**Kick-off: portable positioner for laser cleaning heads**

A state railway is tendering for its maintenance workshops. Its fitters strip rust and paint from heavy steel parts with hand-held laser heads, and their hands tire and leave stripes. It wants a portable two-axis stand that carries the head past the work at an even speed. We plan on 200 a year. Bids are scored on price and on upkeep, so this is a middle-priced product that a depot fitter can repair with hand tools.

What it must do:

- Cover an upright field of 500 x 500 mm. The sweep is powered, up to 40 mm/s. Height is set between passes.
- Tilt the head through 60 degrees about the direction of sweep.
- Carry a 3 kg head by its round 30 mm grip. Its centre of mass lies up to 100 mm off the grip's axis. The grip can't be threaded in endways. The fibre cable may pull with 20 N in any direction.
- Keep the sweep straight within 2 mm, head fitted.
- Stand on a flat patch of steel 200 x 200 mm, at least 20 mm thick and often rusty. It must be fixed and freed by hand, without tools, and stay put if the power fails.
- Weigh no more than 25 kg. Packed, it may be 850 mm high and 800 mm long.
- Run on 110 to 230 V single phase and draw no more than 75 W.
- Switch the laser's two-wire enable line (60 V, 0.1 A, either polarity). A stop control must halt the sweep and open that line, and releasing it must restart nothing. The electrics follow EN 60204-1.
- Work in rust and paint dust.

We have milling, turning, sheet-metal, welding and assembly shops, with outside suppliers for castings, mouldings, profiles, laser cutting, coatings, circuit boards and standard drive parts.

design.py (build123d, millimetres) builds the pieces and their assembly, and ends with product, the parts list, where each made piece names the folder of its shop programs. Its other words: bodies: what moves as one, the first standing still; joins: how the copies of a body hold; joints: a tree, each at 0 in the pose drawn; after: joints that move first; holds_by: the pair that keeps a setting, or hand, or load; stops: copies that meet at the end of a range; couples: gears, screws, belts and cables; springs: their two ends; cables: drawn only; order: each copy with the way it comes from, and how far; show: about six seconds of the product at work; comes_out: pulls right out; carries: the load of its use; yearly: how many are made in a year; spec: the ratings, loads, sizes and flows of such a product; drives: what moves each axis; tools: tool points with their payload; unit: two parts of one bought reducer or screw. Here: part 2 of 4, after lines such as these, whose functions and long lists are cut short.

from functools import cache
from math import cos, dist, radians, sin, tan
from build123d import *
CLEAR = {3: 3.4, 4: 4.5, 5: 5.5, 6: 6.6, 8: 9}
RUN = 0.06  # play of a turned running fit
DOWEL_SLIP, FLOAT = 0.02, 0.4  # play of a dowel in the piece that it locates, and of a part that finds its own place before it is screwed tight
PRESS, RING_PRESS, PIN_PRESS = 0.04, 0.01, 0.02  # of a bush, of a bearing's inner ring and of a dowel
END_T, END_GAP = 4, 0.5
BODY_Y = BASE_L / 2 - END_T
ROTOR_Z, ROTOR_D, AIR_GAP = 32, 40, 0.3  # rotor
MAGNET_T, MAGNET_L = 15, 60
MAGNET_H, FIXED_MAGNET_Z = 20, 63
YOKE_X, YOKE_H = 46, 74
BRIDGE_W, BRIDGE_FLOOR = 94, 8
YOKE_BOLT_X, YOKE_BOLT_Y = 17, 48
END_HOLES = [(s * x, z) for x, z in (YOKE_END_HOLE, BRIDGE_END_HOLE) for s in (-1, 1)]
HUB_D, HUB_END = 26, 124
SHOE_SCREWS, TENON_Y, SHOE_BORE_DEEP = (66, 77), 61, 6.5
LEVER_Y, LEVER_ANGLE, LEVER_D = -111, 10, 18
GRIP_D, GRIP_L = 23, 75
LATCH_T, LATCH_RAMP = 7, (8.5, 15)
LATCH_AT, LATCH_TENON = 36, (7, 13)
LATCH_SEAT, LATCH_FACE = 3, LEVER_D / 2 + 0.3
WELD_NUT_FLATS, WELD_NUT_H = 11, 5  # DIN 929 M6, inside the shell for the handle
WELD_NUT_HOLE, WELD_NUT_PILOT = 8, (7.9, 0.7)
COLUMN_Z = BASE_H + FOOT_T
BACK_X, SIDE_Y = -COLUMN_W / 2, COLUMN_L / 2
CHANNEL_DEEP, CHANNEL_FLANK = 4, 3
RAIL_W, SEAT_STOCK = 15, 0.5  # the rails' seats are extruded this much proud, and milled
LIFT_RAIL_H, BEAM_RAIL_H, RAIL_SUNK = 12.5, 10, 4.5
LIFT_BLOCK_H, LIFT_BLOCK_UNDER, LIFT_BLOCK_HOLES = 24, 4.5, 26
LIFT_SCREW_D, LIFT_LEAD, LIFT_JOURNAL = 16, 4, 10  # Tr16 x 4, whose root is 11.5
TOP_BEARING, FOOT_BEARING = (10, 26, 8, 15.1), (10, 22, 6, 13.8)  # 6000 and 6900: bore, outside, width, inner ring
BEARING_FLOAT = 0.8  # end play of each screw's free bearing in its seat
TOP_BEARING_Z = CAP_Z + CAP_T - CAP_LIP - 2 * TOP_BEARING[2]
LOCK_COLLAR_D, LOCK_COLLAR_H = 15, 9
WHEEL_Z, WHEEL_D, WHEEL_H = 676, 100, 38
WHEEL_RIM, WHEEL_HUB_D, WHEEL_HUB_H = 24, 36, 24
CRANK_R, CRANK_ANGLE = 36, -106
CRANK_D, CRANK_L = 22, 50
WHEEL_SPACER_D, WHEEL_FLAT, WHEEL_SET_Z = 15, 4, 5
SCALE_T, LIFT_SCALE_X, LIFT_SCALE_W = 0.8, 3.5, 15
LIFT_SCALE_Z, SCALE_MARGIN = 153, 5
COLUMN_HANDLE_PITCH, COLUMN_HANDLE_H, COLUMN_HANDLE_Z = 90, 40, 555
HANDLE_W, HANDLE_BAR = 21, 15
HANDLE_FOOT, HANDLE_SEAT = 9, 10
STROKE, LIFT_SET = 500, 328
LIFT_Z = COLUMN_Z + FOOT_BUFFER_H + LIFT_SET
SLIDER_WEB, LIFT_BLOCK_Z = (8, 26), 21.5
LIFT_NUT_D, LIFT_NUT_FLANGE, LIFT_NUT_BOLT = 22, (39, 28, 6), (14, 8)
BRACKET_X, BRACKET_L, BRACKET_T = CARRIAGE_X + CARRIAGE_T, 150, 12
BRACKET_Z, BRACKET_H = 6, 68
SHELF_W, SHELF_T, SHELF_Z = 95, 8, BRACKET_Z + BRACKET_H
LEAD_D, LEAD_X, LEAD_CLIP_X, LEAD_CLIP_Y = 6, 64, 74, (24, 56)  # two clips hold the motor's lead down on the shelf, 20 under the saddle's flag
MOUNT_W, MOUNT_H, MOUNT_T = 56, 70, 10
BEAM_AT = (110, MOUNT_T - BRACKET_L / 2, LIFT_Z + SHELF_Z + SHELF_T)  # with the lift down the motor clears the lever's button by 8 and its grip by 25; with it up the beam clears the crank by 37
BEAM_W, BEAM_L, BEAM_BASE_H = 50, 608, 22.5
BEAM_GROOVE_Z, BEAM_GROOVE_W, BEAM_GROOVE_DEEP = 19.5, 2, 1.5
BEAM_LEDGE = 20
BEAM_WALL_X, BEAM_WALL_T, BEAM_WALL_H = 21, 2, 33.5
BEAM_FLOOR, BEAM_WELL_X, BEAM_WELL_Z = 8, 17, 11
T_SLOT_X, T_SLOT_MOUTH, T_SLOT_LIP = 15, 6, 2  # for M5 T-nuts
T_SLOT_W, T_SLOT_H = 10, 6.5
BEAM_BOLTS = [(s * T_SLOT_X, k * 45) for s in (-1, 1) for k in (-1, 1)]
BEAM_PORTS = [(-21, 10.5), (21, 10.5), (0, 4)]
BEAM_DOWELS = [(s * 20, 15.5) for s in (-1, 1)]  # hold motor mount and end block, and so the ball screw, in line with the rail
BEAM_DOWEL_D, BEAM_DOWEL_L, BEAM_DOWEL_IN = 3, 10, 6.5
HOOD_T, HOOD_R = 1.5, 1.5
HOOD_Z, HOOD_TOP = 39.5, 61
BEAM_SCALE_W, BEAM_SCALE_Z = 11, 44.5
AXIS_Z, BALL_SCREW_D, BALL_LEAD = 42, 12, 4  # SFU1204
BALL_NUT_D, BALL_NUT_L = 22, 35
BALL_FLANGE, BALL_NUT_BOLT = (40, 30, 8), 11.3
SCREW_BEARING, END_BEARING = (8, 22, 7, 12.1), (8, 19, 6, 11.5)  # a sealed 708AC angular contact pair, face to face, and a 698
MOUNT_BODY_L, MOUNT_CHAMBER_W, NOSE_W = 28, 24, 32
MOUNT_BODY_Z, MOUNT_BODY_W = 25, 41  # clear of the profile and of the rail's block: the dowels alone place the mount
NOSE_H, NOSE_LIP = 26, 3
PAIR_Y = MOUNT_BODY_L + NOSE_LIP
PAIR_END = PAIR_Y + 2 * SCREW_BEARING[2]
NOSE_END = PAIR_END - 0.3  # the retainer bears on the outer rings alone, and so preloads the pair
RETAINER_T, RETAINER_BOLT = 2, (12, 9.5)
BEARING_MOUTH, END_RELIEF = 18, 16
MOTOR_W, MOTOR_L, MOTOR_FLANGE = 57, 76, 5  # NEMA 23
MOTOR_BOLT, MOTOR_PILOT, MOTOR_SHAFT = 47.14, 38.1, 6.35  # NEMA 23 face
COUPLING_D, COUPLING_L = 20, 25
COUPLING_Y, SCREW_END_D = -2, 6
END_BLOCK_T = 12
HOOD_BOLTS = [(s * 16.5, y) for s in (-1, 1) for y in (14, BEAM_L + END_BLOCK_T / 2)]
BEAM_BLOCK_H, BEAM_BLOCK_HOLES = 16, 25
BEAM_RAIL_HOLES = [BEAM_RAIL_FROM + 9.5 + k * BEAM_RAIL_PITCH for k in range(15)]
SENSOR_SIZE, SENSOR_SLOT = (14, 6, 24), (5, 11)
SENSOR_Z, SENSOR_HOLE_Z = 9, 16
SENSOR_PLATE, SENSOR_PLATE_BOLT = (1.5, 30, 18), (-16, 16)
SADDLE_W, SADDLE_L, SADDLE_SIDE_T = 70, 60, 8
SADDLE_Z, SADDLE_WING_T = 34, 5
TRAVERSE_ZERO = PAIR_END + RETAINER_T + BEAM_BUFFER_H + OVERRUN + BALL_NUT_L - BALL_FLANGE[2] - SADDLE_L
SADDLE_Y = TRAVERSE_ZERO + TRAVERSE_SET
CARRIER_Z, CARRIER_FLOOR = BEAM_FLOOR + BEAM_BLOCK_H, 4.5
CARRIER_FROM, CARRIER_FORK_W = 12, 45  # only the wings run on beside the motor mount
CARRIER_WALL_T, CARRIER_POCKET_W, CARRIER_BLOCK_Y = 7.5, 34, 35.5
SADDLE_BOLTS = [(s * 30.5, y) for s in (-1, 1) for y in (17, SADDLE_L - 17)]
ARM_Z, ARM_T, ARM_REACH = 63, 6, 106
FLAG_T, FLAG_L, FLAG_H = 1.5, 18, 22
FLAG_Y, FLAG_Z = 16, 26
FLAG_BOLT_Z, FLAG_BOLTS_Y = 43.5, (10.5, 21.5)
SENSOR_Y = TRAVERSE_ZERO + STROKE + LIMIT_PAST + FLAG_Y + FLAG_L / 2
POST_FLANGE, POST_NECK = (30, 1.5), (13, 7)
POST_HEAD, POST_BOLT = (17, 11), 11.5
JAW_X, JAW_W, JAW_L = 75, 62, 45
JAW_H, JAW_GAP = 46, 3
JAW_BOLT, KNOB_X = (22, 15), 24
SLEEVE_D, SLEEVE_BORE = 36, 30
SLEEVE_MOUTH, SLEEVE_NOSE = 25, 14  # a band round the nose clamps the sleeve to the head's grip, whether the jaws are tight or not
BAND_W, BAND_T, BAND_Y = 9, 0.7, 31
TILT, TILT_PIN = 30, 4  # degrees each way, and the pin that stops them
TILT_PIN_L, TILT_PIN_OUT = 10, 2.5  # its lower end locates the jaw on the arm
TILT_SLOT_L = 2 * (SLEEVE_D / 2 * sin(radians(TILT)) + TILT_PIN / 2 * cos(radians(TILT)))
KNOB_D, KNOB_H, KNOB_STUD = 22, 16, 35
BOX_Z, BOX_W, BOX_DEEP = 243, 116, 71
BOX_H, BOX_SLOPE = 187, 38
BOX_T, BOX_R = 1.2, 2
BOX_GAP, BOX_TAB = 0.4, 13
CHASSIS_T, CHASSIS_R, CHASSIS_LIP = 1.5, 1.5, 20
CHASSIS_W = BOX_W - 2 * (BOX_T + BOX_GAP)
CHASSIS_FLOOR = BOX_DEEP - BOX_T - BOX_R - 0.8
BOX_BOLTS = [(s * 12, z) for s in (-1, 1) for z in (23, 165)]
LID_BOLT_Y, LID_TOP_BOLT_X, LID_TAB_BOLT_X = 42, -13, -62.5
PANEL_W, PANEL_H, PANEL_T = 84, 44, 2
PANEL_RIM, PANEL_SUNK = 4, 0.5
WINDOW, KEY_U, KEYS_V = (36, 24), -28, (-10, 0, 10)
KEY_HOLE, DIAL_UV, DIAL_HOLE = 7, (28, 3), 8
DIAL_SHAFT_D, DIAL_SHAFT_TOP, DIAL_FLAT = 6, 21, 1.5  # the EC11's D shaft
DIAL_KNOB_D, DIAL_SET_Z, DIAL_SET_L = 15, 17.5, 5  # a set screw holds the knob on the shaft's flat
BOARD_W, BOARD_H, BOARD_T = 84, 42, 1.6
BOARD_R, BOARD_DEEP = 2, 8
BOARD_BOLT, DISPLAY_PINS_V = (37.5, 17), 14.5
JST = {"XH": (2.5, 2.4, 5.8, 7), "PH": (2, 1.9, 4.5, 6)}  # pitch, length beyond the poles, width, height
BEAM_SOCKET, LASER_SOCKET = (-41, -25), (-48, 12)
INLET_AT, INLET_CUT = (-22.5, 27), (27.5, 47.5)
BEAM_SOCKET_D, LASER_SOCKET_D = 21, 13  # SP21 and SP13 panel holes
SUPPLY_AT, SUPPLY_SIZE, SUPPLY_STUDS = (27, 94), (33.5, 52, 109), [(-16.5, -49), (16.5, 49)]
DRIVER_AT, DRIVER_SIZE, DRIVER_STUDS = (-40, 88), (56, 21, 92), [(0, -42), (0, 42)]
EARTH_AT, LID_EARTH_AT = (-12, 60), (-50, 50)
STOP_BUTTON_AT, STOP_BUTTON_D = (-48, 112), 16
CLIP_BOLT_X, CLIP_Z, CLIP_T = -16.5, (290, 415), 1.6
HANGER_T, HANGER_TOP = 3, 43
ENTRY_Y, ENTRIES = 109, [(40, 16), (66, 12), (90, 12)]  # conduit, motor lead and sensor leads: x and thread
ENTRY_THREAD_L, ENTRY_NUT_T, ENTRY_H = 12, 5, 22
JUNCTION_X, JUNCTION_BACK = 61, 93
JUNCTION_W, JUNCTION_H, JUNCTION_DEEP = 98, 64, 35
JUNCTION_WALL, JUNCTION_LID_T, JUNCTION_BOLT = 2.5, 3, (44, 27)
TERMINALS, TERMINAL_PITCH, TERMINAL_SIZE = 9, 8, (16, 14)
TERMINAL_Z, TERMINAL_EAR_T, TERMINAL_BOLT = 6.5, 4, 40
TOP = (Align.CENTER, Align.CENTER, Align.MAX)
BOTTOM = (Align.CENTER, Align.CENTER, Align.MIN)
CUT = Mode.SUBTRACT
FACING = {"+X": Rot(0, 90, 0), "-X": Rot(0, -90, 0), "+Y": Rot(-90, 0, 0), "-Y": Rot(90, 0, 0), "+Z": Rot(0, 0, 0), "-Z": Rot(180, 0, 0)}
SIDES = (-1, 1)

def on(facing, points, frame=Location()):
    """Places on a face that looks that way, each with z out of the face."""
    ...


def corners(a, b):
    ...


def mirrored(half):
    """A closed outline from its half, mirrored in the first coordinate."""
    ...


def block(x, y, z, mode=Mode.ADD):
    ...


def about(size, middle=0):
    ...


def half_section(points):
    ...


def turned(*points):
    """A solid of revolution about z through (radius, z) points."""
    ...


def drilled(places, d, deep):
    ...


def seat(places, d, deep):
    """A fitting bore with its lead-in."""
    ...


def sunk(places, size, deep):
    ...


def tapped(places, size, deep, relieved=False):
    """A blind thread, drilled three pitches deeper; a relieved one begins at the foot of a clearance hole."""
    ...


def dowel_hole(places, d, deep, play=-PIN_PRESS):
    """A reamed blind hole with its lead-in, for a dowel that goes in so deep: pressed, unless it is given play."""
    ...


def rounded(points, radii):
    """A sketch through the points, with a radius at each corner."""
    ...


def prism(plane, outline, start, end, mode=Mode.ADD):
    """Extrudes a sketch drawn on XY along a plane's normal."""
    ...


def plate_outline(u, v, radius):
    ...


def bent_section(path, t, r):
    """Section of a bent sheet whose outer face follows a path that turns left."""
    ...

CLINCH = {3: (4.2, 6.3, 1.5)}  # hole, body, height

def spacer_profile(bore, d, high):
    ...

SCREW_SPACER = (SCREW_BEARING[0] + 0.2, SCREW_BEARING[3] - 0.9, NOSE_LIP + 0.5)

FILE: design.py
# ================================================================ beam; z counts from the profile's underside
def beam_section():
    """As extruded."""
    a, b = about(T_SLOT_MOUTH, T_SLOT_X)
    c, d = about(T_SLOT_W, T_SLOT_X)
    low, high = about(BEAM_GROOVE_W, BEAM_GROOVE_Z)
    edge, groove, wall = BEAM_W / 2, BEAM_W / 2 - BEAM_GROOVE_DEEP, BEAM_WALL_X + BEAM_WALL_T
    rail, floor = RAIL_W / 2 - SEAT_STOCK, BEAM_FLOOR + SEAT_STOCK
    half = [((a, 0), 0.4), ((a, T_SLOT_LIP), 0.4), ((c, T_SLOT_LIP), 0.4), ((c, T_SLOT_H), 0.4), ((d, T_SLOT_H), 0.4), ((d, T_SLOT_LIP), 0.4), ((b, T_SLOT_LIP), 0.4), ((b, 0), 0.4),
            ((edge, 0), 1), ((edge, low), 0.4), ((groove, low), 0.4), ((groove, high), 0.4), ((edge, high), 0.4), ((edge, BEAM_BASE_H), 0.5), ((wall, BEAM_BASE_H), 0.4),
            ((wall, BEAM_WALL_H), 0.5), ((BEAM_WALL_X, BEAM_WALL_H), 0.5), ((BEAM_WALL_X, BEAM_LEDGE), 0.4), ((BEAM_WELL_X, BEAM_LEDGE), 0.4), ((BEAM_WELL_X, BEAM_WELL_Z), 0.5), ((rail, BEAM_WELL_Z), 0.4), ((rail, floor), 0.4)]
    return rounded(mirrored([p for p, _ in half]), [r for _, r in half + half[::-1]])


RAIL_GROOVE_W = RAIL_W + RUN
# A flag enters its sensor's slot just beyond the end of the stroke, and fills it up to the buffer; the controller counts its steps from that edge.
# The far sensor stands on the column's side of the beam, and the near one on the other
SENSOR_PLACES = [Pos(-BEAM_W / 2, SENSOR_Y, 0), Pos(BEAM_W / 2, 2 * TRAVERSE_ZERO + STROKE + SADDLE_L - SENSOR_Y, 0) * Rot(0, 0, 180)]


def make_beam():
    with BuildPart() as beam:
        prism(Plane.XZ, beam_section(), -BEAM_L, 0)
        block(about(RAIL_GROOVE_W), (0, BEAM_L), (BEAM_FLOOR, BEAM_WELL_Z), CUT)
        for y, facing in ((0, "-Y"), (BEAM_L, "+Y")):
            tapped(on(facing, [(x, y, z) for x, z in BEAM_PORTS]), 4, 10)
            dowel_hole(on(facing, [(x, y, z) for x, z in BEAM_DOWELS]), BEAM_DOWEL_D, BEAM_DOWEL_IN)
        drilled(on("-Z", [(0, y, 0) for y in BEAM_RAIL_HOLES]), 3, BEAM_FLOOR)
        for place in SENSOR_PLACES:
            drilled(on("-X", [(0, *SENSOR_PLATE_BOLT), (0, 0, SENSOR_HOLE_Z)], place), 3, BEAM_W / 2 - BEAM_WELL_X)
    return beam.part


HOOD_PATH = mirrored([(BEAM_W / 2, HOOD_Z), (BEAM_W / 2, HOOD_TOP)])
HOOD_SEAT = HOOD_TOP - HOOD_T


def make_beam_cover():
    with BuildPart() as cover:
        prism(Plane.XZ, bent_section(HOOD_PATH, HOOD_T, HOOD_R), -BEAM_L - END_BLOCK_T, 0)
        drilled(on("+Z", [(*p, HOOD_TOP) for p in HOOD_BOLTS]), CLEAR[3], HOOD_T)
    return cover.part


MOUNT_PORTS, MOUNT_PORT_SUNK = BEAM_PORTS[:2], 4.4
MOUNT_WINDOW = (about(18), (1, MOUNT_BODY_L - 5), 3.5)  # reaches the screw of the coupling's inner hub; the other is tightened before the motor goes on


def make_motor_mount():
    with BuildPart() as mount:
        prism(Plane.XZ, plate_outline(about(MOUNT_W), (0, MOUNT_H), 3), 0, MOUNT_T)
        prism(Plane.XZ, plate_outline(about(MOUNT_BODY_W), (MOUNT_BODY_Z, HOOD_SEAT), 1), -MOUNT_BODY_L, 0)
        prism(Plane.XZ, plate_outline(about(NOSE_W), about(NOSE_H, AXIS_Z), 2), -NOSE_END, -MOUNT_BODY_L)
        motor_side = on("-Y", [(0, -MOUNT_T, AXIS_Z)])
        seat(motor_side, MOTOR_PILOT + 0.1, 2.5)
        drilled(motor_side, MOUNT_CHAMBER_W, MOUNT_T + MOUNT_BODY_L)
        drilled(motor_side, BEARING_MOUTH, MOUNT_T + NOSE_END)
        seat(on("+Y", [(0, NOSE_END, AXIS_Z)]), SCREW_BEARING[1], NOSE_END - PAIR_Y)
        prism(Plane.XY, plate_outline(*MOUNT_WINDOW), AXIS_Z, HOOD_SEAT, CUT)
        drilled(on("-Y", [(x, -MOUNT_T, AXIS_Z + z) for x, z in corners(MOTOR_BOLT / 2, MOTOR_BOLT / 2)]), 4, MOUNT_T)
        ports = on("-Y", [(x, -MOUNT_T, z) for x, z in MOUNT_PORTS])
        drilled(ports, CLEAR[4], MOUNT_T)
        drilled(ports, 7.5, MOUNT_PORT_SUNK)
        dowel_hole(on("+Y", [(x, 0, z) for x, z in BEAM_DOWELS]), BEAM_DOWEL_D, BEAM_DOWEL_L - BEAM_DOWEL_IN, DOWEL_SLIP)
        tapped(on("+Y", [(x, NOSE_END, AXIS_Z + z) for x, z in corners(*RETAINER_BOLT)]), 3, 7)
        tapped(on("+Z", [(x, y, HOOD_SEAT) for x, y in HOOD_BOLTS if y < BEAM_L]), 3, 7, relieved=True)
    return mount.part


def make_retainer():
    with BuildPart() as retainer:
        extrude(plate_outline(about(NOSE_W), about(NOSE_H), 2), RETAINER_T)
        drilled(on("+Z", [(0, 0, RETAINER_T)]), BEARING_MOUTH, RETAINER_T)
        drilled(on("+Z", [(*p, RETAINER_T) for p in corners(*RETAINER_BOLT)]), CLEAR[3], RETAINER_T)
    return retainer.part


def make_screw_spacer():
    with BuildPart() as spacer:
        revolve(half_section(spacer_profile(*SCREW_SPACER)), Axis.Z)
    return spacer.part


def make_end_block():
    under_cover = BEAM_W / 2 - HOOD_T - 0.2
    with BuildPart() as end:
        half = [(BEAM_W / 2, 0), (BEAM_W / 2, HOOD_Z - 0.3), (under_cover, HOOD_Z - 0.3), (under_cover, HOOD_SEAT)]
        prism(Plane.XZ, rounded(mirrored(half), [1, 0, 0, 2, 2, 0, 0, 1]), -END_BLOCK_T, 0)
        seat(on("-Y", [(0, 0, AXIS_Z)]), END_BEARING[1], CIRCLIP_Y - BEAM_L + BEARING_FLOAT)
        drilled(on("-Y", [(0, 0, AXIS_Z)]), END_RELIEF, END_BLOCK_T - 2)
        drilled(on("-Y", [(x, 0, z) for x, z in BEAM_PORTS]), CLEAR[4], END_BLOCK_T)
        dowel_hole(on("-Y", [(x, 0, z) for x, z in BEAM_DOWELS]), BEAM_DOWEL_D, BEAM_DOWEL_L - BEAM_DOWEL_IN, DOWEL_SLIP)
        tapped(on("+Z", [(x, y - BEAM_L, HOOD_SEAT) for x, y in HOOD_BOLTS if y > BEAM_L]), 3, 7, relieved=True)
    return end.part


def make_sensor_plate():
    """Lies on XY: x along the beam toward the sensor, y up."""
    thick, long, high = SENSOR_PLATE
    with BuildPart() as plate:
        extrude(plate_outline((SENSOR_SIZE[1] / 2 + 3 - long, SENSOR_SIZE[1] / 2 + 3), (SENSOR_Z + 1, SENSOR_Z + 1 + high), 1.5), thick)
        drilled(on("+Z", [(*SENSOR_PLATE_BOLT, thick), (0, SENSOR_HOLE_Z, thick)]), CLEAR[3], thick)
    return plate.part


# ================================================================ saddle and head clamp
CARRIER_BOLTS = [(x, CARRIER_BLOCK_Y + y) for x, y in corners(BEAM_BLOCK_HOLES / 2, BEAM_BLOCK_HOLES / 2)]
WING_TOP = SADDLE_Z + SADDLE_WING_T


def make_nut_carrier():  # only the wings' edges come out under the cover
    wide, high = BALL_FLANGE[0], AXIS_Z + BALL_FLANGE[1] / 2
    wall = SADDLE_L - CARRIER_WALL_T
    with BuildPart() as carrier:
        block(about(SADDLE_W), (0, SADDLE_L), (SADDLE_Z, WING_TOP))
        prism(Plane.XY, plate_outline(about(CARRIER_FORK_W), (-10, CARRIER_FROM), 4.5), SADDLE_Z, WING_TOP, CUT)
        block(about(wide), (CARRIER_FROM, SADDLE_L), (CARRIER_Z, WING_TOP))
        block(about(wide), (wall, SADDLE_L), (WING_TOP, high))
        prism(Plane.XY, plate_outline(about(CARRIER_POCKET_W), (0, wall), 4.5), CARRIER_Z + CARRIER_FLOOR, WING_TOP, CUT)
        sunk(on("+Z", [(*p, CARRIER_Z + CARRIER_FLOOR) for p in CARRIER_BOLTS]), 3, CARRIER_FLOOR)
        drilled(on("+Z", [(*p, WING_TOP) for p in SADDLE_BOLTS]), 3, SADDLE_WING_T)
        seat(on("+Y", [(0, SADDLE_L, AXIS_Z)]), BALL_NUT_D + FLOAT, CARRIER_WALL_T + 5)  # the nut finds its place on the screw before it is screwed tight
        drilled(on("+Y", [(x, SADDLE_L, AXIS_Z + z) for x, z in corners(BALL_NUT_BOLT, BALL_NUT_BOLT)]), 4, CARRIER_WALL_T + 1)
    return carrier.part


FLAG_BOLTS = [(y - SADDLE_L / 2, FLAG_BOLT_Z) for y in FLAG_BOLTS_Y]


def make_saddle_side():
    """The side toward the column, about the saddle's middle."""
    outer = -SADDLE_W / 2
    with BuildPart() as side:
        block((outer, outer + SADDLE_SIDE_T), about(SADDLE_L), (WING_TOP, ARM_Z))
        drilled(on("+Z", [(x, y - SADDLE_L / 2, ARM_Z) for x, y in SADDLE_BOLTS if x < 0]), CLEAR[3], ARM_Z - WING_TOP)
        drilled(on("-X", [(outer, *p) for p in FLAG_BOLTS]), 3, SADDLE_SIDE_T)
    return side.part


def make_flag():
    """Lies on XY: x along the beam, y up."""
    with BuildPart() as flag:
        extrude(plate_outline(about(FLAG_L, FLAG_Y - SADDLE_L / 2), (FLAG_Z, FLAG_Z + FLAG_H), 1), FLAG_T)
        drilled(on("+Z", [(*p, FLAG_T) for p in FLAG_BOLTS]), CLEAR[3], FLAG_T)
    return flag.part


def make_arm():
    with BuildPart() as arm:
        extrude(plate_outline((-SADDLE_W / 2, ARM_REACH), about(SADDLE_L), 1), ARM_T)
        sunk(on("+Z", [(x, y - SADDLE_L / 2, ARM_T) for x, y in SADDLE_BOLTS]), 3, ARM_T)
        drilled(on("+Z", [(s * POST_BOLT, 0, ARM_T) for s in SIDES]), 3, ARM_T)
        drilled(on("+Z", [(JAW_X + x, y, ARM_T) for x, y in corners(*JAW_BOLT)]), CLEAR[5], ARM_T)
        drilled(on("+Z", [(JAW_X, 0, ARM_T)]), TILT_PIN + 0.1, TILT_PIN_OUT + 0.3)
    return arm.part


POST_PROFILE = [(0, 0), (POST_FLANGE[0] / 2, 0), (POST_FLANGE[0] / 2, POST_FLANGE[1]), (POST_NECK[0] / 2, POST_FLANGE[1]), (POST_NECK[0] / 2, POST_NECK[1]), (POST_HEAD[0] / 2, POST_NECK[1]),
                (POST_HEAD[0] / 2, POST_HEAD[1] - 0.8), (POST_HEAD[0] / 2 - 0.8, POST_HEAD[1]), (0, POST_HEAD[1])]


def make_strap_post():  # takes the strap that relieves the head's fibre cable
    with BuildPart() as post:
        revolve(half_section(POST_PROFILE), Axis.Z)
        drilled(on("+Z", [(s * POST_BOLT, 0, POST_FLANGE[1]) for s in SIDES]), CLEAR[3], POST_FLANGE[1])
    return post.part


def jaw(side):
    """Half of the clamp, about the bore's axis."""
    prism(Plane.XY, plate_outline(about(JAW_W), about(JAW_L), 1.5), side * JAW_GAP / 2, side * JAW_H / 2)
    drilled(on("+Y", [(0, JAW_L / 2, 0)]), SLEEVE_D, JAW_L)


def make_lower_jaw():
    with BuildPart() as lower:
        jaw(-1)
        tapped(on("+Z", [(s * KNOB_X, 0, -JAW_GAP / 2) for s in SIDES]), 5, 14)
        tapped(on("-Z", [(*p, -JAW_H / 2) for p in corners(*JAW_BOLT)]), 5, 10)
        drilled(on("-Z", [(0, 0, -JAW_H / 2)]), TILT_PIN - PIN_PRESS, JAW_H / 2)
    return lower.part


def make_upper_jaw():
    with BuildPart() as upper:
        jaw(1)
        drilled(on("+Z", [(s * KNOB_X, 0, JAW_H / 2) for s in SIDES]), CLEAR[5], JAW_H / 2)
    return upper.part


SLEEVE_ENDS = (-JAW_L / 2 - SLEEVE_NOSE, JAW_L / 2)


def make_tilt_sleeve():
    """Along z; it snaps over the head's grip from the side and is laid in the lower jaw with it. The slot's ends stop the tilt."""
    with BuildPart() as sleeve:
        with Locations((0, 0, SLEEVE_ENDS[0])):
            Cylinder(SLEEVE_D / 2, JAW_L + SLEEVE_NOSE, align=BOTTOM)
        Hole(SLEEVE_BORE / 2)
        chamfer(sleeve.edges().filter_by(GeomType.CIRCLE), 0.5)
        block(about(SLEEVE_MOUTH), (0, SLEEVE_D), SLEEVE_ENDS, CUT)
        with BuildSketch(Plane.XZ):
            SlotOverall(TILT_SLOT_L, TILT_PIN + 0.3)
        extrude(amount=SLEEVE_D, mode=CUT)
    return sleeve.part


# ================================================================ control box
PANEL = Plane(origin=(BOX_SLOPE / 2 - BOX_DEEP, 0, BOX_H - BOX_SLOPE / 2), x_dir=(0, -1, 0), z_dir=(-1, 0, 1)).location
LID_PATH = [(0, BOX_H), (BOX_SLOPE - BOX_DEEP, BOX_H), (-BOX_DEEP, BOX_H - BOX_SLOPE), (-BOX_DEEP, 0), (BOX_TAB - BOX_DEEP, 0)]
LID_SIDE_PATH = [(0, BOX_W / 2), (-BOX_DEEP, BOX_W / 2), (-BOX_DEEP, -BOX_W / 2), (0, -BOX_W / 2)]
LID_BEND = BOX_T + BOX_R
LID_WALL_Z = (LID_BEND, BOX_H - BOX_SLOPE - LID_BEND * tan(radians(22.5)))
CHASSIS_PATH = [(-CHASSIS_FLOOR, BOX_T), (0, BOX_T), (0, BOX_H - BOX_T), (-CHASSIS_LIP, BOX_H - BOX_T)]
KEYS = [(KEY_U, v) for v in KEYS_V]
STUDS = [(at[0] + y, at[1] + z) for at, studs in ((SUPPLY_AT, SUPPLY_STUDS), (DRIVER_AT, DRIVER_STUDS)) for y, z in studs]


LID_FLAT_Y = BOX_W / 2 - LID_BEND
LID_SIDE = [(LID_BEND - BOX_DEEP, 0), (0, 0), (0, BOX_H), (BOX_SLOPE - BOX_DEEP, BOX_H), (LID_BEND - BOX_DEEP, BOX_H - BOX_SLOPE + LID_BEND)]
SLOPE_FOOT = LID_BEND * tan(radians(22.5)) - BOX_SLOPE / 2 / cos(radians(45))


def make_box_cover():  # the corners stay open seams
    with BuildPart() as cover:
        prism(Plane.XY, bent_section(LID_SIDE_PATH, BOX_T, BOX_R), *LID_WALL_Z)
        prism(Plane.XZ, bent_section(LID_PATH, BOX_T, BOX_R), -LID_FLAT_Y, LID_FLAT_Y)
        roof = [*LID_PATH[:2], tuple((PANEL * Pos(0, SLOPE_FOOT, 0)).position)[::2]]
        prism(Plane.XZ, bent_section(roof, BOX_T, BOX_R), *about(CHASSIS_W))
        for s in SIDES:
            prism(Plane.XZ, rounded(LID_SIDE, []), s * BOX_W / 2, s * (BOX_W / 2 - BOX_T))
        with BuildSketch(Plane(PANEL)):
            RectangleRounded(*WINDOW, 1)
            with Locations(*KEYS):
                Circle(KEY_HOLE / 2)
            with Locations(DIAL_UV):
                Circle(DIAL_HOLE / 2)
            with Locations(*corners(*BOARD_BOLT)):
                Circle(CLINCH[3][0] / 2)
        extrude(amount=-BOX_T, mode=CUT)
        drilled(on("+Z", [(LID_TOP_BOLT_X, s * LID_BOLT_Y, BOX_H) for s in SIDES]), CLEAR[3], BOX_T)
        drilled(on("-Z", [(LID_TAB_BOLT_X, s * LID_BOLT_Y, 0) for s in SIDES]), CLEAR[3], BOX_T)
        drilled(on("+Y", [(STOP_BUTTON_AT[0], BOX_W / 2, STOP_BUTTON_AT[1])]), STOP_BUTTON_D + 0.2, BOX_T)
        drilled(on("+Y", [(LID_EARTH_AT[0], BOX_W / 2, LID_EARTH_AT[1])]), 4, BOX_T)
    return cover.part


def make_box_chassis():
    with BuildPart() as chassis:
        prism(Plane.XZ, bent_section(CHASSIS_PATH, CHASSIS_T, CHASSIS_R), -CHASSIS_W / 2, CHASSIS_W / 2)
        drilled(on("+X", [(0, *p) for p in BOX_BOLTS]), CLEAR[4], CHASSIS_T)
        drilled(on("+X", [(0, *p) for p in STUDS]), 3, CHASSIS_T)
        drilled(on("+X", [(0, *EARTH_AT)]), 4, CHASSIS_T)
        drilled(on("+Z", [(LID_TOP_BOLT_X, s * LID_BOLT_Y, BOX_H - BOX_T) for s in SIDES]), CLINCH[3][0], CHASSIS_T)
        drilled(on("-Z", [(LID_TAB_BOLT_X, s * LID_BOLT_Y, BOX_T) for s in SIDES]), CLINCH[3][0], CHASSIS_T)
        with BuildSketch(Plane.XY.offset(BOX_T)):
            for at, d in ((BEAM_SOCKET, BEAM_SOCKET_D), (LASER_SOCKET, LASER_SOCKET_D)):
                with Locations(at):
                    Circle(d / 2 + 0.15)
            with Locations(INLET_AT):
                Rectangle(*INLET_CUT)
        extrude(amount=CHASSIS_T, mode=CUT)
    return chassis.part


def make_bezel():
    with BuildPart() as bezel:
        extrude(plate_outline(about(PANEL_W), about(PANEL_H), 2), PANEL_T)
        prism(Plane.XY, plate_outline(about(PANEL_W - 2 * PANEL_RIM), about(PANEL_H - 2 * PANEL_RIM), 2), PANEL_T - PANEL_SUNK, PANEL_T, CUT)
        prism(Plane.XY, plate_outline(about(WINDOW[0] - 3), about(WINDOW[1] - 4), 2), 0, PANEL_T, CUT)
        drilled(on("+Z", [(*p, PANEL_T) for p in KEYS]), KEY_HOLE, PANEL_T)
        drilled(on("+Z", [(*DIAL_UV, PANEL_T)]), DIAL_HOLE, PANEL_T)
    return bezel.part


def make_panel_board():
    with BuildPart() as board:
        extrude(plate_outline(about(BOARD_W), about(BOARD_H), BOARD_R), BOARD_T)
        drilled(on("+Z", [(*p, BOARD_T) for p in corners(*BOARD_BOLT)]), 3.2, BOARD_T)
        with BuildSketch(), Locations(DIAL_UV), GridLocations(0, 11.2, 1, 2):  # take the encoder's legs
            SlotOverall(2.8, 1.5)
        extrude(amount=BOARD_T, mode=CUT)
    return board.part


# ================================================================ standard parts
@cache
def make_ring(bore, d, high):
    with BuildPart() as ring:
        Cylinder(d / 2, high, align=BOTTOM)
        Hole(bore / 2)
    return ring.part


def hexagon(flats, start, end, mode=Mode.ADD):
    with BuildSketch(mode=Mode.PRIVATE) as outline:
        RegularPolygon(flats / 2, 6, major_radius=False)
    prism(Plane.XY, outline.sketch, start, end, mode)


@cache
def make_screw(name):
    """ISO 4762, 7380, 10642 or 4026, from its name."""
    standard, size = name.split(" M")
    d, long = map(int, size.split("x"))
    r, tip = d / 2, min(0.12 * d, 0.6)
    shank = [(0, -long), (r - tip, -long), (r, tip - long)]
    if standard == "ISO4762":
        head = {3: 5.5, 4: 7, 5: 8.5, 6: 10, 8: 13}[d] / 2
        outline, key = [(r, 0), (head, 0), (head, 0.9 * d), (head - 0.1 * d, d), (0, d)], {3: 2.5, 4: 3, 5: 4, 6: 5, 8: 6}[d]
    elif standard == "ISO7380":
        head, high = {3: 5.7, 4: 7.6, 5: 9.5, 6: 10.5, 8: 14}[d] / 2, 0.55 * d
        outline, key = [(r, 0), (head, 0), (head, 0.15 * high), (0.9 * head, 0.42 * high), (0.7 * head, 0.75 * high), (0.46 * head, high), (0, high)], {3: 2, 4: 2.5, 5: 3, 6: 4, 8: 5}[d]
    elif standard == "ISO10642":
        outline, key = [(r, -0.62 * d), (1.12 * d, 0), (0, 0)], {3: 2, 4: 2.5, 5: 3, 6: 4}[d]
    else:
        outline, key = [(r, 0), (0, 0)], r
    with BuildPart() as screw:
        revolve(half_section(shank + outline), Axis.Z)
        hexagon(key, outline[-1][1] - 0.4 * d, outline[-1][1], CUT)
    return screw.part


@cache
def make_nut(d, flats, high):
    with BuildPart() as nut:
        hexagon(flats, 0, high)
        Hole(d / 2)
    return nut.part


def make_wheel_nut():  # M8 with a nylon insert
    with BuildPart() as nut:
        hexagon(13, 0, 6.8)
        Cylinder(6.1, 9.2, align=BOTTOM)
        Hole(4)
    return nut.part


def make_clinch_nut(size):
    shank, body, high = CLINCH[size]
    with BuildPart() as nut:
        revolve(half_section([(size / 2, -0.9), (shank / 2, -0.9), (shank / 2, 0), (body / 2, 0), (body / 2, high), (size / 2, high)]), Axis.Z)
    return nut.part


def make_weld_nut():
    pilot, sunk_in = WELD_NUT_PILOT
    with BuildPart() as nut:
        hexagon(WELD_NUT_FLATS, 0, WELD_NUT_H)
        Cylinder(pilot / 2, sunk_in, align=TOP)
        Hole(3)
    return nut.part


def make_pin(d, long):
    with BuildPart() as pin:
        Cylinder(d / 2, long, align=BOTTOM)
        chamfer(pin.edges().filter_by(GeomType.CIRCLE).sort_by(Axis.Z)[-1], 0.1 * d)
    return pin.part


def make_dowel(d, long):
    with BuildPart() as dowel:
        Cylinder(d / 2, long, align=BOTTOM)
        chamfer(dowel.edges().filter_by(GeomType.CIRCLE), 0.1 * d)
    return dowel.part


def make_buffer(d, high):
    with BuildPart() as buffer:
        Cone(0.42 * d, d / 2, high, align=TOP)
    return buffer.part


def bearing_rings(sizes):
    bore, d, wide, inner = sizes
    return make_ring(bore, inner, wide), make_ring(inner + 0.6, d, wide)


def make_magnet():
    with BuildPart() as magnet:
        Box(MAGNET_T, MAGNET_L, MAGNET_H)
    return magnet.part


def make_lever_grip():
    r = GRIP_D / 2
    with BuildPart() as grip:
        with BuildSketch(Plane.XZ):
            with BuildLine():
                side = ThreePointArc((r - 1, 0), (r + 0.4, GRIP_L / 2), (r - 1, GRIP_L))
                Polyline(side @ 1, (LEVER_D / 2 - 0.2, GRIP_L), (LEVER_D / 2 - 0.2, 0), side @ 0)
            make_face()
        revolve(axis=Axis.Z)
    return grip.part


def make_handle(pitch, high):
    """A bridge handle along x, standing on z = 0."""
    out, inside = pitch / 2 + HANDLE_FOOT, pitch / 2 - HANDLE_FOOT
    half = [((inside - 9, high - HANDLE_BAR), 9), ((inside, 0), 0), ((out, 0), 0), ((out - 9, high), 18)]
    with BuildPart() as handle:
        prism(Plane.XZ, rounded(mirrored([p for p, _ in half]), [r for _, r in half + half[::-1]]), -HANDLE_W / 2, HANDLE_W / 2)
        fillet([e for e in handle.edges() if abs(e.center().Y) > 1 and e.center().Z > 0.1], 4)
        bolts = on("+Z", [(s * pitch / 2, 0, high) for s in SIDES])
        drilled(bolts, 11, high - HANDLE_SEAT)
        drilled(bolts, CLEAR[6], high)
    return handle.part


def make_star_knob(stud, collar):
    """Bears on z = 0 with its steel collar; the M5 stud points to -z."""
    with BuildPart() as knob:
        with BuildSketch(Plane.XY.offset(collar + 4)) as star:
            Circle(KNOB_D / 2)
            with PolarLocations(KNOB_D / 2 + 1.5, 6):
                Circle(3.8, mode=CUT)
            fillet(star.vertices(), 1.2)
        extrude(amount=6)
        add(turned((0, -stud), (2, -stud), (2.5, 0.5 - stud), (2.5, 0), (4.2, 0), (4.2, collar), (5.5, collar), (7, collar + 4), (7, collar + 10), (4, collar + 11), (0, collar + 11)))
    return knob.part


def make_handwheel():
    r, hub, rim = WHEEL_D / 2, WHEEL_HUB_D / 2, WHEEL_H - WHEEL_RIM
    section = [(LIFT_JOURNAL / 2, 0), (hub, 0), (hub, 4), (hub + 10, rim), (r, rim), (r, WHEEL_H), (r - 12, WHEEL_H), (r - 15, WHEEL_HUB_H - 3), (hub, WHEEL_HUB_H - 3), (hub - 3, WHEEL_HUB_H), (LIFT_JOURNAL / 2, WHEEL_HUB_H)]
    with BuildPart() as wheel:
        revolve(Plane.XZ * rounded(section, [0, 1, 2, 3, 2, 2, 2, 3]), Axis.Z)
        with Locations((CRANK_R, 0, WHEEL_HUB_H - 4)):
            Cylinder(8, WHEEL_H - WHEEL_HUB_H + 4, align=BOTTOM)
        drilled(on("+Z", [(CRANK_R, 0, WHEEL_H)]), 6, 14)
        drilled(on("-X", [(-hub - 4, 0, WHEEL_SET_Z)]), 5, hub + 4)
    return wheel.part


def make_crank_grip():
    r = CRANK_D / 2
    with BuildPart() as grip:
        revolve(Plane.XZ * rounded([(0, -12), (3, -12), (3, 0), (7.5, 0), (r - 1, 0.42 * CRANK_L), (r, CRANK_L), (0, CRANK_L)], [0, 0, 0, 0, 150, 2]), Axis.Z)
    return grip.part


def rail_section(high, play=0.0):
    """A 15 mm profile rail, with its ball grooves."""
    a, b = RAIL_W / 2 + play, RAIL_W / 2 - 1.2 + play
    return rounded(mirrored([(a, 0), (a, high - 5), (b, high - 4), (b, high - 3), (a, high - 2), (a, high + play)]), [])


def make_rail(high, long, holes):
    """Along y from 0, standing on z = 0."""
    with BuildPart() as rail:
        prism(Plane.XZ, rail_section(high), -long, 0)
        places = on("+Z", [(0, y, high) for y in holes])
        drilled(places, 6, RAIL_SUNK)
        drilled(places, 3.5, high)
    return rail.part


def make_rail_block(rail_high, wide, long, heights, holes, size, deep):
    with BuildPart() as runner:
        block(about(wide), about(long), heights)
        prism(Plane.XZ, rail_section(rail_high, 0.03), -long, long, CUT)
        drilled(on("+Z", [(*p, heights[1]) for p in holes]), size, deep)
    return runner.part


LIFT_BLOCK_TAPS = corners(LIFT_BLOCK_HOLES / 2, LIFT_BLOCK_HOLES / 2)
BEAM_BLOCK_TAPS = corners(BEAM_BLOCK_HOLES / 2, BEAM_BLOCK_HOLES / 2)
SCREW_FOOT_Z, LOCK_COLLAR_Z = COLUMN_Z - FOOT_BEARING[2], TOP_BEARING_Z - LOCK_COLLAR_H
WHEEL_NUT_Z, WHEEL_WASHER = WHEEL_Z + WHEEL_HUB_H, (8.4, 16, 1.6)
SCREW_TOP_Z = WHEEL_NUT_Z + 13

def make_lift_screw():  # bought with its ends turned to these sizes
    r, j, foot = LIFT_SCREW_D / 2, LIFT_JOURNAL / 2, (LIFT_JOURNAL + RING_PRESS) / 2
    with BuildPart() as screw:
        revolve(half_section([(0, SCREW_FOOT_Z), (foot - 0.5, SCREW_FOOT_Z), (foot, SCREW_FOOT_Z + 0.5), (foot, COLUMN_Z), (r - 1.5, COLUMN_Z), (r, COLUMN_Z + 1.5), (r, LOCK_COLLAR_Z - 0.5),
                              (r - 0.5, LOCK_COLLAR_Z), (j, LOCK_COLLAR_Z), (j, WHEEL_NUT_Z - 2), (4, WHEEL_NUT_Z - 1), (4, SCREW_TOP_Z), (0, SCREW_TOP_Z)]), Axis.Z)
        block((-j, -WHEEL_FLAT), about(2 * j), about(8, WHEEL_Z + WHEEL_SET_Z), CUT)
    return screw.part


def make_lift_nut():  # bought with the screw, its flange cut to these sizes
    wide, long, thick = LIFT_NUT_FLANGE
    with BuildPart() as nut:
        extrude(plate_outline(about(wide), about(long), 5), -thick)
        Cylinder(LIFT_NUT_D / 2 - 0.02, SLIDER_WEB[1] - SLIDER_WEB[0], align=BOTTOM)
        Hole(LIFT_SCREW_D / 2 + 0.05)
        drilled(on("+Z", corners(*LIFT_NUT_BOLT)), CLEAR[4], thick)
    return nut.part


BALL_SCREW_FROM, LOCKNUT_Y = COUPLING_Y + COUPLING_L - 11, MOUNT_BODY_L - 0.5
FLOAT_BEARING_Y = BEAM_L + 0.5
CIRCLIP_Y = FLOAT_BEARING_Y + END_BEARING[2]


def make_ball_screw():  # along z; bought with its ends turned to these sizes
    r, j, neck, shoulder = BALL_SCREW_D / 2, SCREW_BEARING[0] / 2, 5, COUPLING_Y + COUPLING_L + 0.2
    with BuildPart() as screw:
        revolve(half_section([(0, BALL_SCREW_FROM), (SCREW_END_D / 2, BALL_SCREW_FROM), (SCREW_END_D / 2, shoulder), (j, shoulder), (j, PAIR_END), (neck, PAIR_END), (neck, PAIR_END + 3), (r, PAIR_END + 4),
                              (r, BEAM_L - 1.5), (neck, BEAM_L - 0.5), (neck, FLOAT_BEARING_Y), (j, FLOAT_BEARING_Y), (j, CIRCLIP_Y), (3, CIRCLIP_Y), (3, CIRCLIP_Y + 0.75), (j, CIRCLIP_Y + 0.75),
                              (j, CIRCLIP_Y + 2.5), (0, CIRCLIP_Y + 2.5)]), Axis.Z)
    return screw.part


def make_circlip():
    with BuildPart() as clip:
        add(make_ring(6, 12, 0.7))
        block((0, 6), about(5.2), (0, 0.7), CUT)
    return clip.part


def make_ball_nut():
    wide, high, thick = BALL_FLANGE
    with BuildPart() as nut:
        Cylinder(wide / 2, thick, align=BOTTOM)
        block(about(wide), about(high), (0, thick), Mode.INTERSECT)
        Cylinder(BALL_NUT_D / 2 - 0.02, BALL_NUT_L - thick, align=TOP)
        Hole(BALL_SCREW_D / 2 + 0.05)
        drilled(on("+Z", [(*p, thick) for p in corners(BALL_NUT_BOLT, BALL_NUT_BOLT) + [(s * 16, 0) for s in SIDES]]), CLEAR[4], thick)
    return nut.part


def make_coupling():
    with BuildPart() as coupling:
        Cylinder(COUPLING_D / 2, COUPLING_L, align=BOTTOM)
        drilled(on("-Z", [(0, 0, 0)]), MOTOR_SHAFT, 13.5)
        drilled(on("+Z", [(0, 0, COUPLING_L)]), SCREW_END_D, 11.5)
        for z in (8, 16):
            with Locations((0, 0, z)):
                add(make_ring(COUPLING_D - 2, COUPLING_D, 1), mode=CUT)
        drilled(on("+Y", [(6, COUPLING_D / 2, z) for z in (4, COUPLING_L - 4)]), 4.5, 6)
    return coupling.part


MOTOR_BOLTS = corners(MOTOR_BOLT / 2, MOTOR_BOLT / 2)
LEAD_CAP = (7, 28, 22, 59)  # height, width, length, and its middle behind the flange


def make_motor():
    """The shaft points along +z from the flange's face; the lead leaves the cap on the -x side."""
    half = MOTOR_W / 2
    with BuildPart() as motor:
        extrude(plate_outline(about(MOTOR_W), about(MOTOR_W), 4), -MOTOR_FLANGE)
        for start, end, wide in ((MOTOR_FLANGE, 14, MOTOR_W), (14, MOTOR_L - 16, MOTOR_W - 0.8), (MOTOR_L - 16, MOTOR_L, MOTOR_W)):
            with BuildSketch(Plane.XY.offset(-start)) as stack:
                Rectangle(wide, wide)
                with Locations(*corners(half, half)):
                    RectangleRounded(20, 20, 5, mode=CUT)
                fillet([v for v in stack.vertices() if max(abs(v.X), abs(v.Y)) > wide / 2 - 0.1], 1.5)
            extrude(amount=start - end)
        Cylinder(MOTOR_PILOT / 2, 1.6, align=BOTTOM)
        drilled(on("+Z", [(0, 0, 1.6)]), MOTOR_SHAFT + 0.2, 11)
        drilled(on("+Z", [(0, 0, -9)]), 30.4, 55)
        drilled(on("+Z", MOTOR_BOLTS), 5, MOTOR_FLANGE)
        drilled(on("-Z", [(0, 0, -MOTOR_L)]), 46, 0.4)
        high, wide, long, at = LEAD_CAP
        prism(Plane.YZ, rounded([(-wide / 2, -at - long / 2), (wide / 2, -at - long / 2), (wide / 2, long / 2 - at), (-wide / 2, long / 2 - at)], [2, 2, 10, 10]), -half - high, 1 - half)
        heads = on("-X", [(-half - high, s * (wide / 2 - 4), -at - 3) for s in SIDES]) + on("-Z", [(*p, -MOTOR_L) for p in corners(14, 24.5)])
        drilled(heads, 5, 2)
        with Locations(*heads):
            add(turned((0, -2), (2.2, -2), (2.2, -0.8), (1.4, -0.2), (0, -0.2)))
    return motor.part


def make_motor_rotor():
    with BuildPart() as rotor:
        revolve(half_section([(0, -63.8), (15, -63.8), (15, -9.2), (MOTOR_SHAFT / 2, -9.2), (MOTOR_SHAFT / 2, 21), (0, 21)]), Axis.Z)
    return rotor.part


def make_t_nut():
    with BuildPart() as nut:
        block(about(T_SLOT_W - 0.8), about(11), (T_SLOT_LIP, T_SLOT_H - 0.4))
        block(about(T_SLOT_MOUTH - 0.2), about(11), (0.6, T_SLOT_LIP))
        Hole(2.5)
    return nut.part


def make_sensor():
    thick, wide, high = SENSOR_SIZE
    with BuildPart() as sensor:
        prism(Plane.YZ, plate_outline(about(wide), (SENSOR_Z, SENSOR_Z + high), 1), -thick, 0)
        block(about(SENSOR_SLOT[0], SENSOR_PLATE[0] - (SADDLE_W + FLAG_T - BEAM_W) / 2), about(wide), (SENSOR_Z + high - SENSOR_SLOT[1], SENSOR_Z + high), CUT)
        drilled(on("-X", [(-thick, 0, SENSOR_HOLE_Z)]), 3.2, thick)
    return sensor.part


def make_band_clip():
    """A worm-drive clip along z, with its thumb key on the +x side."""
    r = SLEEVE_D / 2
    with BuildPart() as clip:
        Cylinder(r + BAND_T, BAND_W)
        Hole(r)
        prism(Plane.XZ, plate_outline((r + 0.2, r + 11), about(BAND_W + 3), 2), -7, 7)
        with Locations(Pos(r + 6.5, 7) * FACING["+Y"]):
            Cylinder(3, 5, align=BOTTOM)
        prism(Plane.YZ, plate_outline((11, 22), about(15), 3), *about(3, r + 6.5))
    return clip.part


CLIP_WALL = 1.2
LEAD_CLIP_H = LEAD_D / 2 + CLIP_WALL + 0.2


def make_p_clip(d, x, y):
    """Along z, its tab on y = 0 with the screw at the origin, and its eye at x, y."""
    r = d / 2
    with BuildPart() as clip:
        with BuildSketch():
            with Locations((x, y)):
                Circle(r + CLIP_WALL)
            Polygon((x, 0), (5, 0), (5, CLIP_T), (x + 3, CLIP_T), (x + 3, y), (x, y), align=None)
            with Locations((x, y)):
                Circle(r, mode=CUT)
        extrude(amount=5, both=True)
        drilled(on("+Y", [(0, CLIP_T, 0)]), CLEAR[4], CLIP_T)
    return clip.part


def make_entry(size, flats, d, holes):
    """A conduit fitting or a gland that bears on z = 0, for cables of this diameter at these x."""
    r = flats / 2 - 0.5
    with BuildPart() as entry:
        hexagon(flats, 0, 4)
        add(turned((0, -ENTRY_THREAD_L), (size / 2, -ENTRY_THREAD_L), (size / 2, 0), (r, 0), (r, ENTRY_H - 2), (r - 1, ENTRY_H), (0, ENTRY_H)))
        drilled(on("+Z", [(x, 0, ENTRY_H) for x in holes]), d + 0.2, ENTRY_H - 1)
        drilled(on("+Z", [(0, 0, 1)]), size - 4, ENTRY_THREAD_L + 1)
    return entry.part


# The junction box lies on its back, with its entries toward -y.
TERMINAL_BOLTS = [(s * TERMINAL_BOLT, 0) for s in SIDES]


def make_junction_box():
    with BuildPart() as junction:
        extrude(plate_outline(about(JUNCTION_W), about(JUNCTION_H), 5), JUNCTION_DEEP)
        prism(Plane.XY, plate_outline(about(JUNCTION_W - 2 * JUNCTION_WALL), about(JUNCTION_H - 2 * JUNCTION_WALL), 2.5), JUNCTION_WALL, JUNCTION_DEEP, CUT)
        for points, high, deep in ((corners(*JUNCTION_BOLT), JUNCTION_DEEP, 7), (TERMINAL_BOLTS, TERMINAL_Z, 5)):
            with Locations(*points):
                Cylinder(4, high, align=BOTTOM)
            drilled(on("+Z", [(*p, high) for p in points]), 3, deep)
        for x, d in ENTRIES:
            drilled(on("-Y", [(x - JUNCTION_X, -JUNCTION_H / 2, ENTRY_Y - JUNCTION_BACK)]), d + 0.5, JUNCTION_WALL)
    return junction.part


def make_junction_lid():
    with BuildPart() as lid:
        extrude(plate_outline(about(JUNCTION_W), about(JUNCTION_H), 5), JUNCTION_LID_T)
        drilled(on("+Z", [(*p, JUNCTION_LID_T) for p in corners(*JUNCTION_BOLT)]), CLEAR[3], JUNCTION_LID_T)
    return lid.part


def make_terminal_strip():
    wide, high = TERMINAL_SIZE
    with BuildPart() as strip:
        Box(TERMINALS * TERMINAL_PITCH, wide, high, align=BOTTOM)
        Box(2 * TERMINAL_BOLT + 8, 8, TERMINAL_EAR_T, align=BOTTOM)
        drilled(on("+Z", [(*p, TERMINAL_EAR_T) for p in TERMINAL_BOLTS]), CLEAR[3], TERMINAL_EAR_T)
        with Locations((0, 0, high)), GridLocations(TERMINAL_PITCH, wide / 2, TERMINALS, 2):
            Hole(2.2, 4)
    return strip.part


def make_socket(d):
    """A round panel socket: its flange bears on z = 0 from below."""
    r = d / 2
    with BuildPart() as socket:
        revolve(half_section([(0, -11), (r, -11), (r, -3), (r + 3, -3), (r + 3, 0), (r, 0), (r, 8), (r - 2, 8), (r - 2, 15), (0, 15)]), Axis.Z)
    return socket.part


def make_beam_plug():
    r = BEAM_SOCKET_D / 2
    with BuildPart() as plug:
        revolve(half_section([(r, -4.5), (13, -4.5), (13.5, -5.5), (13.5, -24), (12, -25), (12, -34), (13, -36), (13, -46), (11, -47), (11, -51), (13, -52), (13, -64), (9, -70), (4.2, -70), (4.2, -20), (0, -20), (0, -11), (r, -11)]), Axis.Z)
        for start, end in ((-23, -7), (-63, -53)):
            with Locations((0, 0, start)), PolarLocations(14.3, 12):
                Cylinder(1.8, end - start, align=BOTTOM, mode=CUT)
    return plug.part


def make_dust_cap(d, out, drop):
    """A socket's cap, hanging by the strap that rings the socket."""
    r = d / 2
    with BuildPart() as cap:
        with Locations((0, 0, -4.2)):
            add(make_ring(d - 0.3, d + 6, 1.2))
        prism(Plane.XZ, bent_section([(out, r + 0.8 - drop), (out, -3), (r + 1, -3)], 1.2, 6), -2, 2)
        with Locations(Pos(out + 2, 0, -drop) * Rot(0, 0, -50) * FACING["+X"] * Pos(0, 0, 5)):
            add(turned((0, 0), (r - 0.5, 0), (r + 1.5, -1.5), (r + 1.5, -11), (r, -11), (r, -2), (0, -2)))
    return cap.part


def make_inlet():
    """IEC 60320 C14 inlet with fuse and switch; its flange bears on z = 0 from below."""
    wide, long = INLET_CUT[0] - 0.3, INLET_CUT[1] - 0.3
    with BuildPart() as inlet:
        block(about(wide + 3.5), about(long + 3.5), (-2.5, 0))
        block(about(wide), about(long), (0, 19))
        for s in SIDES:
            prism(Plane.YZ, rounded([(s * long / 2, CHASSIS_T), (s * (long / 2 + 0.7), CHASSIS_T), (s * long / 2, 7)], []), -5, 5)
        prism(Plane.XY, rounded(mirrored([(12, -21), (12, -9), (8, -4.5)]), []), -2.5, 14, CUT)
        for x, y in ((-7, -15), (7, -15), (0, -11)):
            block(about(2, x), about(4, y), (1, 14))
        block(about(19), (9, 21), (-5, -2.5))
        for y in INLET_TABS:
            block(about(6.3), about(0.8, y), (19, 27))
    return inlet.part


INLET_TABS = (-15, 0, 15)  # earth, neutral, fused live


def make_supply():
    deep, wide, high = SUPPLY_SIZE
    with BuildPart() as supply:
        block((-deep, 0), about(wide), about(high - 24))
        block((-4, 0), about(wide), about(high))
        for s in SIDES:
            block((-17, -4), (s * -19, s * 10), (s * (high / 2 - 12), s * (high / 2 - 1)))
        drilled(on("-X", [(-4, *p) for p in SUPPLY_STUDS]), 3.5, 4)
    return supply.part


def make_driver():
    deep, wide, high = DRIVER_SIZE
    with BuildPart() as driver:
        block((-4, 0), about(wide), about(high))
        block((10 - deep, -4), about(wide), about(high - 16))
        for z in ((-36, -4), (8, 30)):
            block((-deep, 10 - deep), about(10), z)
        drilled(on("-X", [(-4, *p) for p in DRIVER_STUDS]), 3.5, 4)
    return driver.part


def make_stop_button():
    r = STOP_BUTTON_D / 2
    with BuildPart() as button:
        revolve(half_section([(0, -28), (r - 0.5, -28), (r - 0.5, -10), (r, -10), (r, 0), (9, 0), (9, 6), (6, 6), (6, 10), (12, 10), (12, 16), (9, 18), (0, 19)]), Axis.Z)
    return button.part


LUG_T, LOCK_WASHER_T = 0.8, 0.5
LID_WASHER = (3.2, 6, 0.4)  # DIN 6798 A


def make_lug():
    with BuildPart() as lug:
        add(make_ring(4.3, 8, LUG_T))
        block((3, 14), about(3.6), (0, LUG_T))
        block((8, 14), about(3.6), (LUG_T, 3.6))
    return lug.part


# Parts on the panel board stand on z = 0.
def make_display():
    with BuildPart() as display:
        block(about(10), about(2.5, DISPLAY_PINS_V), (0, 4))
        block(about(35.4), about(33.5), (4, 5.2))
        block(about(WINDOW[0] - 1.5), about(WINDOW[1] - 1), (5.2, BOARD_DEEP - 0.2))
    return display.part


def make_key():
    with BuildPart() as key:
        Box(6, 6, 3.5, align=BOTTOM)
        add(turned((0, 3.5), (1.75, 3.5), (1.75, 6), (3, 6), (3, 11), (2.5, 11.5), (0, 11.5)))
    return key.part


def make_encoder():
    with BuildPart() as encoder:
        Box(12, 12, 6.5, align=BOTTOM)
        Cylinder(3.5, 11.5, align=BOTTOM)
        drilled(on("+Z", [(0, 0, 11.5)]), 6.1, 9.5)
    return encoder.part


def make_encoder_shaft():
    r = DIAL_SHAFT_D / 2
    with BuildPart() as shaft:
        revolve(half_section([(0, 2), (r, 2), (r, DIAL_SHAFT_TOP), (0, DIAL_SHAFT_TOP)]), Axis.Z)
        block((DIAL_FLAT, r), about(DIAL_SHAFT_D), (14, DIAL_SHAFT_TOP), CUT)
    return shaft.part


def make_speed_knob():
    r = DIAL_KNOB_D / 2
    with BuildPart() as knob:
        revolve(half_section([(0, 12), (r, 12), (r, 25), (r - 1, 26), (0, 26)]), Axis.Z)
        with Locations((0, 0, 14)), PolarLocations(r + 0.4, 18):
            Cylinder(0.8, 12, align=BOTTOM, mode=CUT)
        seat(on("-Z", [(0, 0, 12)]), DIAL_SHAFT_D + RUN, DIAL_SHAFT_TOP - 12)
        drilled(on("+X", [(r, 0, DIAL_SET_Z)]), 3, r)
    return knob.part


def make_header(series, poles):
    pitch, beyond, wide, high = JST[series]
    long, wall = pitch * poles + beyond, 0.8
    with BuildPart() as header:
        Box(long, wide, high, align=BOTTOM)
        block(about(long - 2 * wall), about(wide - 2 * wall), (2, high), CUT)
        block(about(pitch * poles - 1.5), (wide / 2 - wall, wide / 2), (3, high), CUT)  # keys the plug
    return header.part


# ================================================================ where things stand
ROTOR = Pos(0, 0, ROTOR_Z) * Rot(0, -LEVER_ANGLE, 0)
LEVER = Pos(0, LEVER_Y, ROTOR_Z) * Rot(0, 90 - LEVER_ANGLE, 0)
FRONT = Pos(0, -BODY_Y, 0) * FACING["-Y"]
COLUMN = Pos(0, 0, COLUMN_Z)
WHEEL = Pos(0, 0, WHEEL_Z) * Rot(0, 0, CRANK_ANGLE)
LIFT = Pos(0, 0, LIFT_Z)
BRACKET = LIFT * Pos(BRACKET_X, 0, BRACKET_Z)
SHELF = LIFT * Pos(BRACKET_X, 0, SHELF_Z)
FITTING, MOTOR_GLAND, SENSOR_GLAND = (LIFT * Pos(x, ENTRY_Y, HANGER_TOP) for x, _ in ENTRIES)
ENTRY_NUT = Pos(0, 0, -HANGER_T - JUNCTION_WALL - ENTRY_NUT_T)
JUNCTION = LIFT * Pos(JUNCTION_X, JUNCTION_BACK, HANGER_TOP - HANGER_T - JUNCTION_H / 2) * FACING["+Y"]
LEAD_CLIPS = [Pos(LEAD_CLIP_X, y, BEAM_AT[2]) for y in LEAD_CLIP_Y]
BEAM = Pos(*BEAM_AT)
AXIS = BEAM * Pos(0, 0, AXIS_Z) * FACING["+Y"]
MOTOR = AXIS * Pos(0, 0, -MOUNT_T)
CARRIER = BEAM * Pos(0, SADDLE_Y, 0)
BALL_NUT = AXIS * Pos(0, 0, SADDLE_Y + SADDLE_L)
SADDLE = CARRIER * Pos(0, SADDLE_L / 2, 0)
ARM = SADDLE * Pos(0, 0, ARM_Z)
CLAMP = ARM * Pos(JAW_X, 0, ARM_T + JAW_H / 2)
BOX = Pos(BACK_X, 0, BOX_Z)
BOARD_FACE = BOX * PANEL * Pos(0, 0, -BOARD_DEEP)
BOARD_BACK = BOARD_FACE * Pos(0, 0, -BOARD_T)
DIAL = BOARD_FACE * Pos(*DIAL_UV)
DIAL_KNOB = DIAL * Rot(0, 0, 90)
BEAM_PLUG = BOX * Pos(*BEAM_SOCKET, BOX_T)
LASER_PLUG = BOX * Pos(*LASER_SOCKET, BOX_T)
STOP_BUTTON = BOX * Pos(STOP_BUTTON_AT[0], BOX_W / 2, STOP_BUTTON_AT[1]) * FACING["+Y"]
EARTHS = [BOX * Pos(0, *EARTH_AT) * FACING["-X"] * Rot(0, 0, 180), BOX * Pos(LID_EARTH_AT[0], BOX_W / 2, LID_EARTH_AT[1]) * FACING["-Y"] * Rot(0, 0, -90)]
EARTH_LUGS = [place * Pos(0, 0, t) for place, t in zip(EARTHS, (CHASSIS_T, BOX_T))]
BOX_WASHERS = on("-X", [(-CHASSIS_T, *p) for p in BOX_BOLTS], BOX)
EARTH_WASHERS = [at * Pos(0, 0, LUG_T) for at in EARTH_LUGS] + BOX_WASHERS
UPRIGHT = Plane(origin=(0, 0, 0), x_dir=(0, 1, 0), z_dir=(1, 0, 0)).location  # stands what is drawn on XY across x
COLUMN_HANDLE = Plane(origin=(BACK_X + CHANNEL_DEEP, 0, COLUMN_HANDLE_Z), x_dir=(0, 1, 0), z_dir=(-1, 0, 0)).location
LIFT_SCALE_AT = Plane(origin=(LIFT_SCALE_X, SCALE_T - SIDE_Y, LIFT_SCALE_Z + STROKE), x_dir=(0, 0, -1), z_dir=(0, -1, 0)).location
BEAM_SCALE_AT = BEAM * Plane(origin=(-BEAM_W / 2, TRAVERSE_ZERO, BEAM_SCALE_Z + BEAM_SCALE_W), x_dir=(0, 1, 0), z_dir=(-1, 0, 0)).location
HALF_TURN = [Location(), Rot(0, 0, 180)]
SENSORS = [BEAM * place * Pos(-SENSOR_PLATE[0], 0, 0) for place in SENSOR_PLACES]
FLAGS = [SADDLE * turn * Pos(-SADDLE_W / 2 - FLAG_T, 0, 0) * UPRIGHT for turn in HALF_TURN]
LID_TOP_BOLTS = on("+Z", [(LID_TOP_BOLT_X, s * LID_BOLT_Y, BOX_H) for s in SIDES], BOX)
LID_TAB_BOLTS = on("-Z", [(LID_TAB_BOLT_X, s * LID_BOLT_Y, 0) for s in SIDES], BOX)
BOX_STUDS = on("-X", [(0, *p) for p in STUDS], BOX)
T_NUTS = [Pos(BEAM_AT[0] + x, y, BEAM_AT[2]) for x, y in BEAM_BOLTS]

# The catch pin, the locknut, and the screws of rotor, lever, lift and beam go in with medium threadlocker.
SCREWS = {
    "Shoe screw": ("ISO4762 M5x30", [ROTOR * turn * at for turn in HALF_TURN for at in on("+X", [(ROTOR_D / 2 - SHOE_BORE_DEEP, y, 0) for y in (SHOE_SCREWS[1], -SHOE_SCREWS[0])])]),
    "Yoke screw": ("ISO4762 M8x20", on("+Z", [(*p, YOKE_H + BRIDGE_FLOOR) for p in corners(YOKE_BOLT_X, YOKE_BOLT_Y)])),
    "End plate screw": ("ISO7380 M5x16", [turn * FRONT * Pos(*p, END_T) for turn in HALF_TURN for p in END_HOLES]),
    "Hub screw": ("ISO7380 M5x16", on("-Y", [(0, -HUB_END, ROTOR_Z)])),
    "Latch screw": ("ISO10642 M4x20", on("+Y", [(0, LATCH_FACE + LATCH_T, LATCH_AT)], LEVER)),
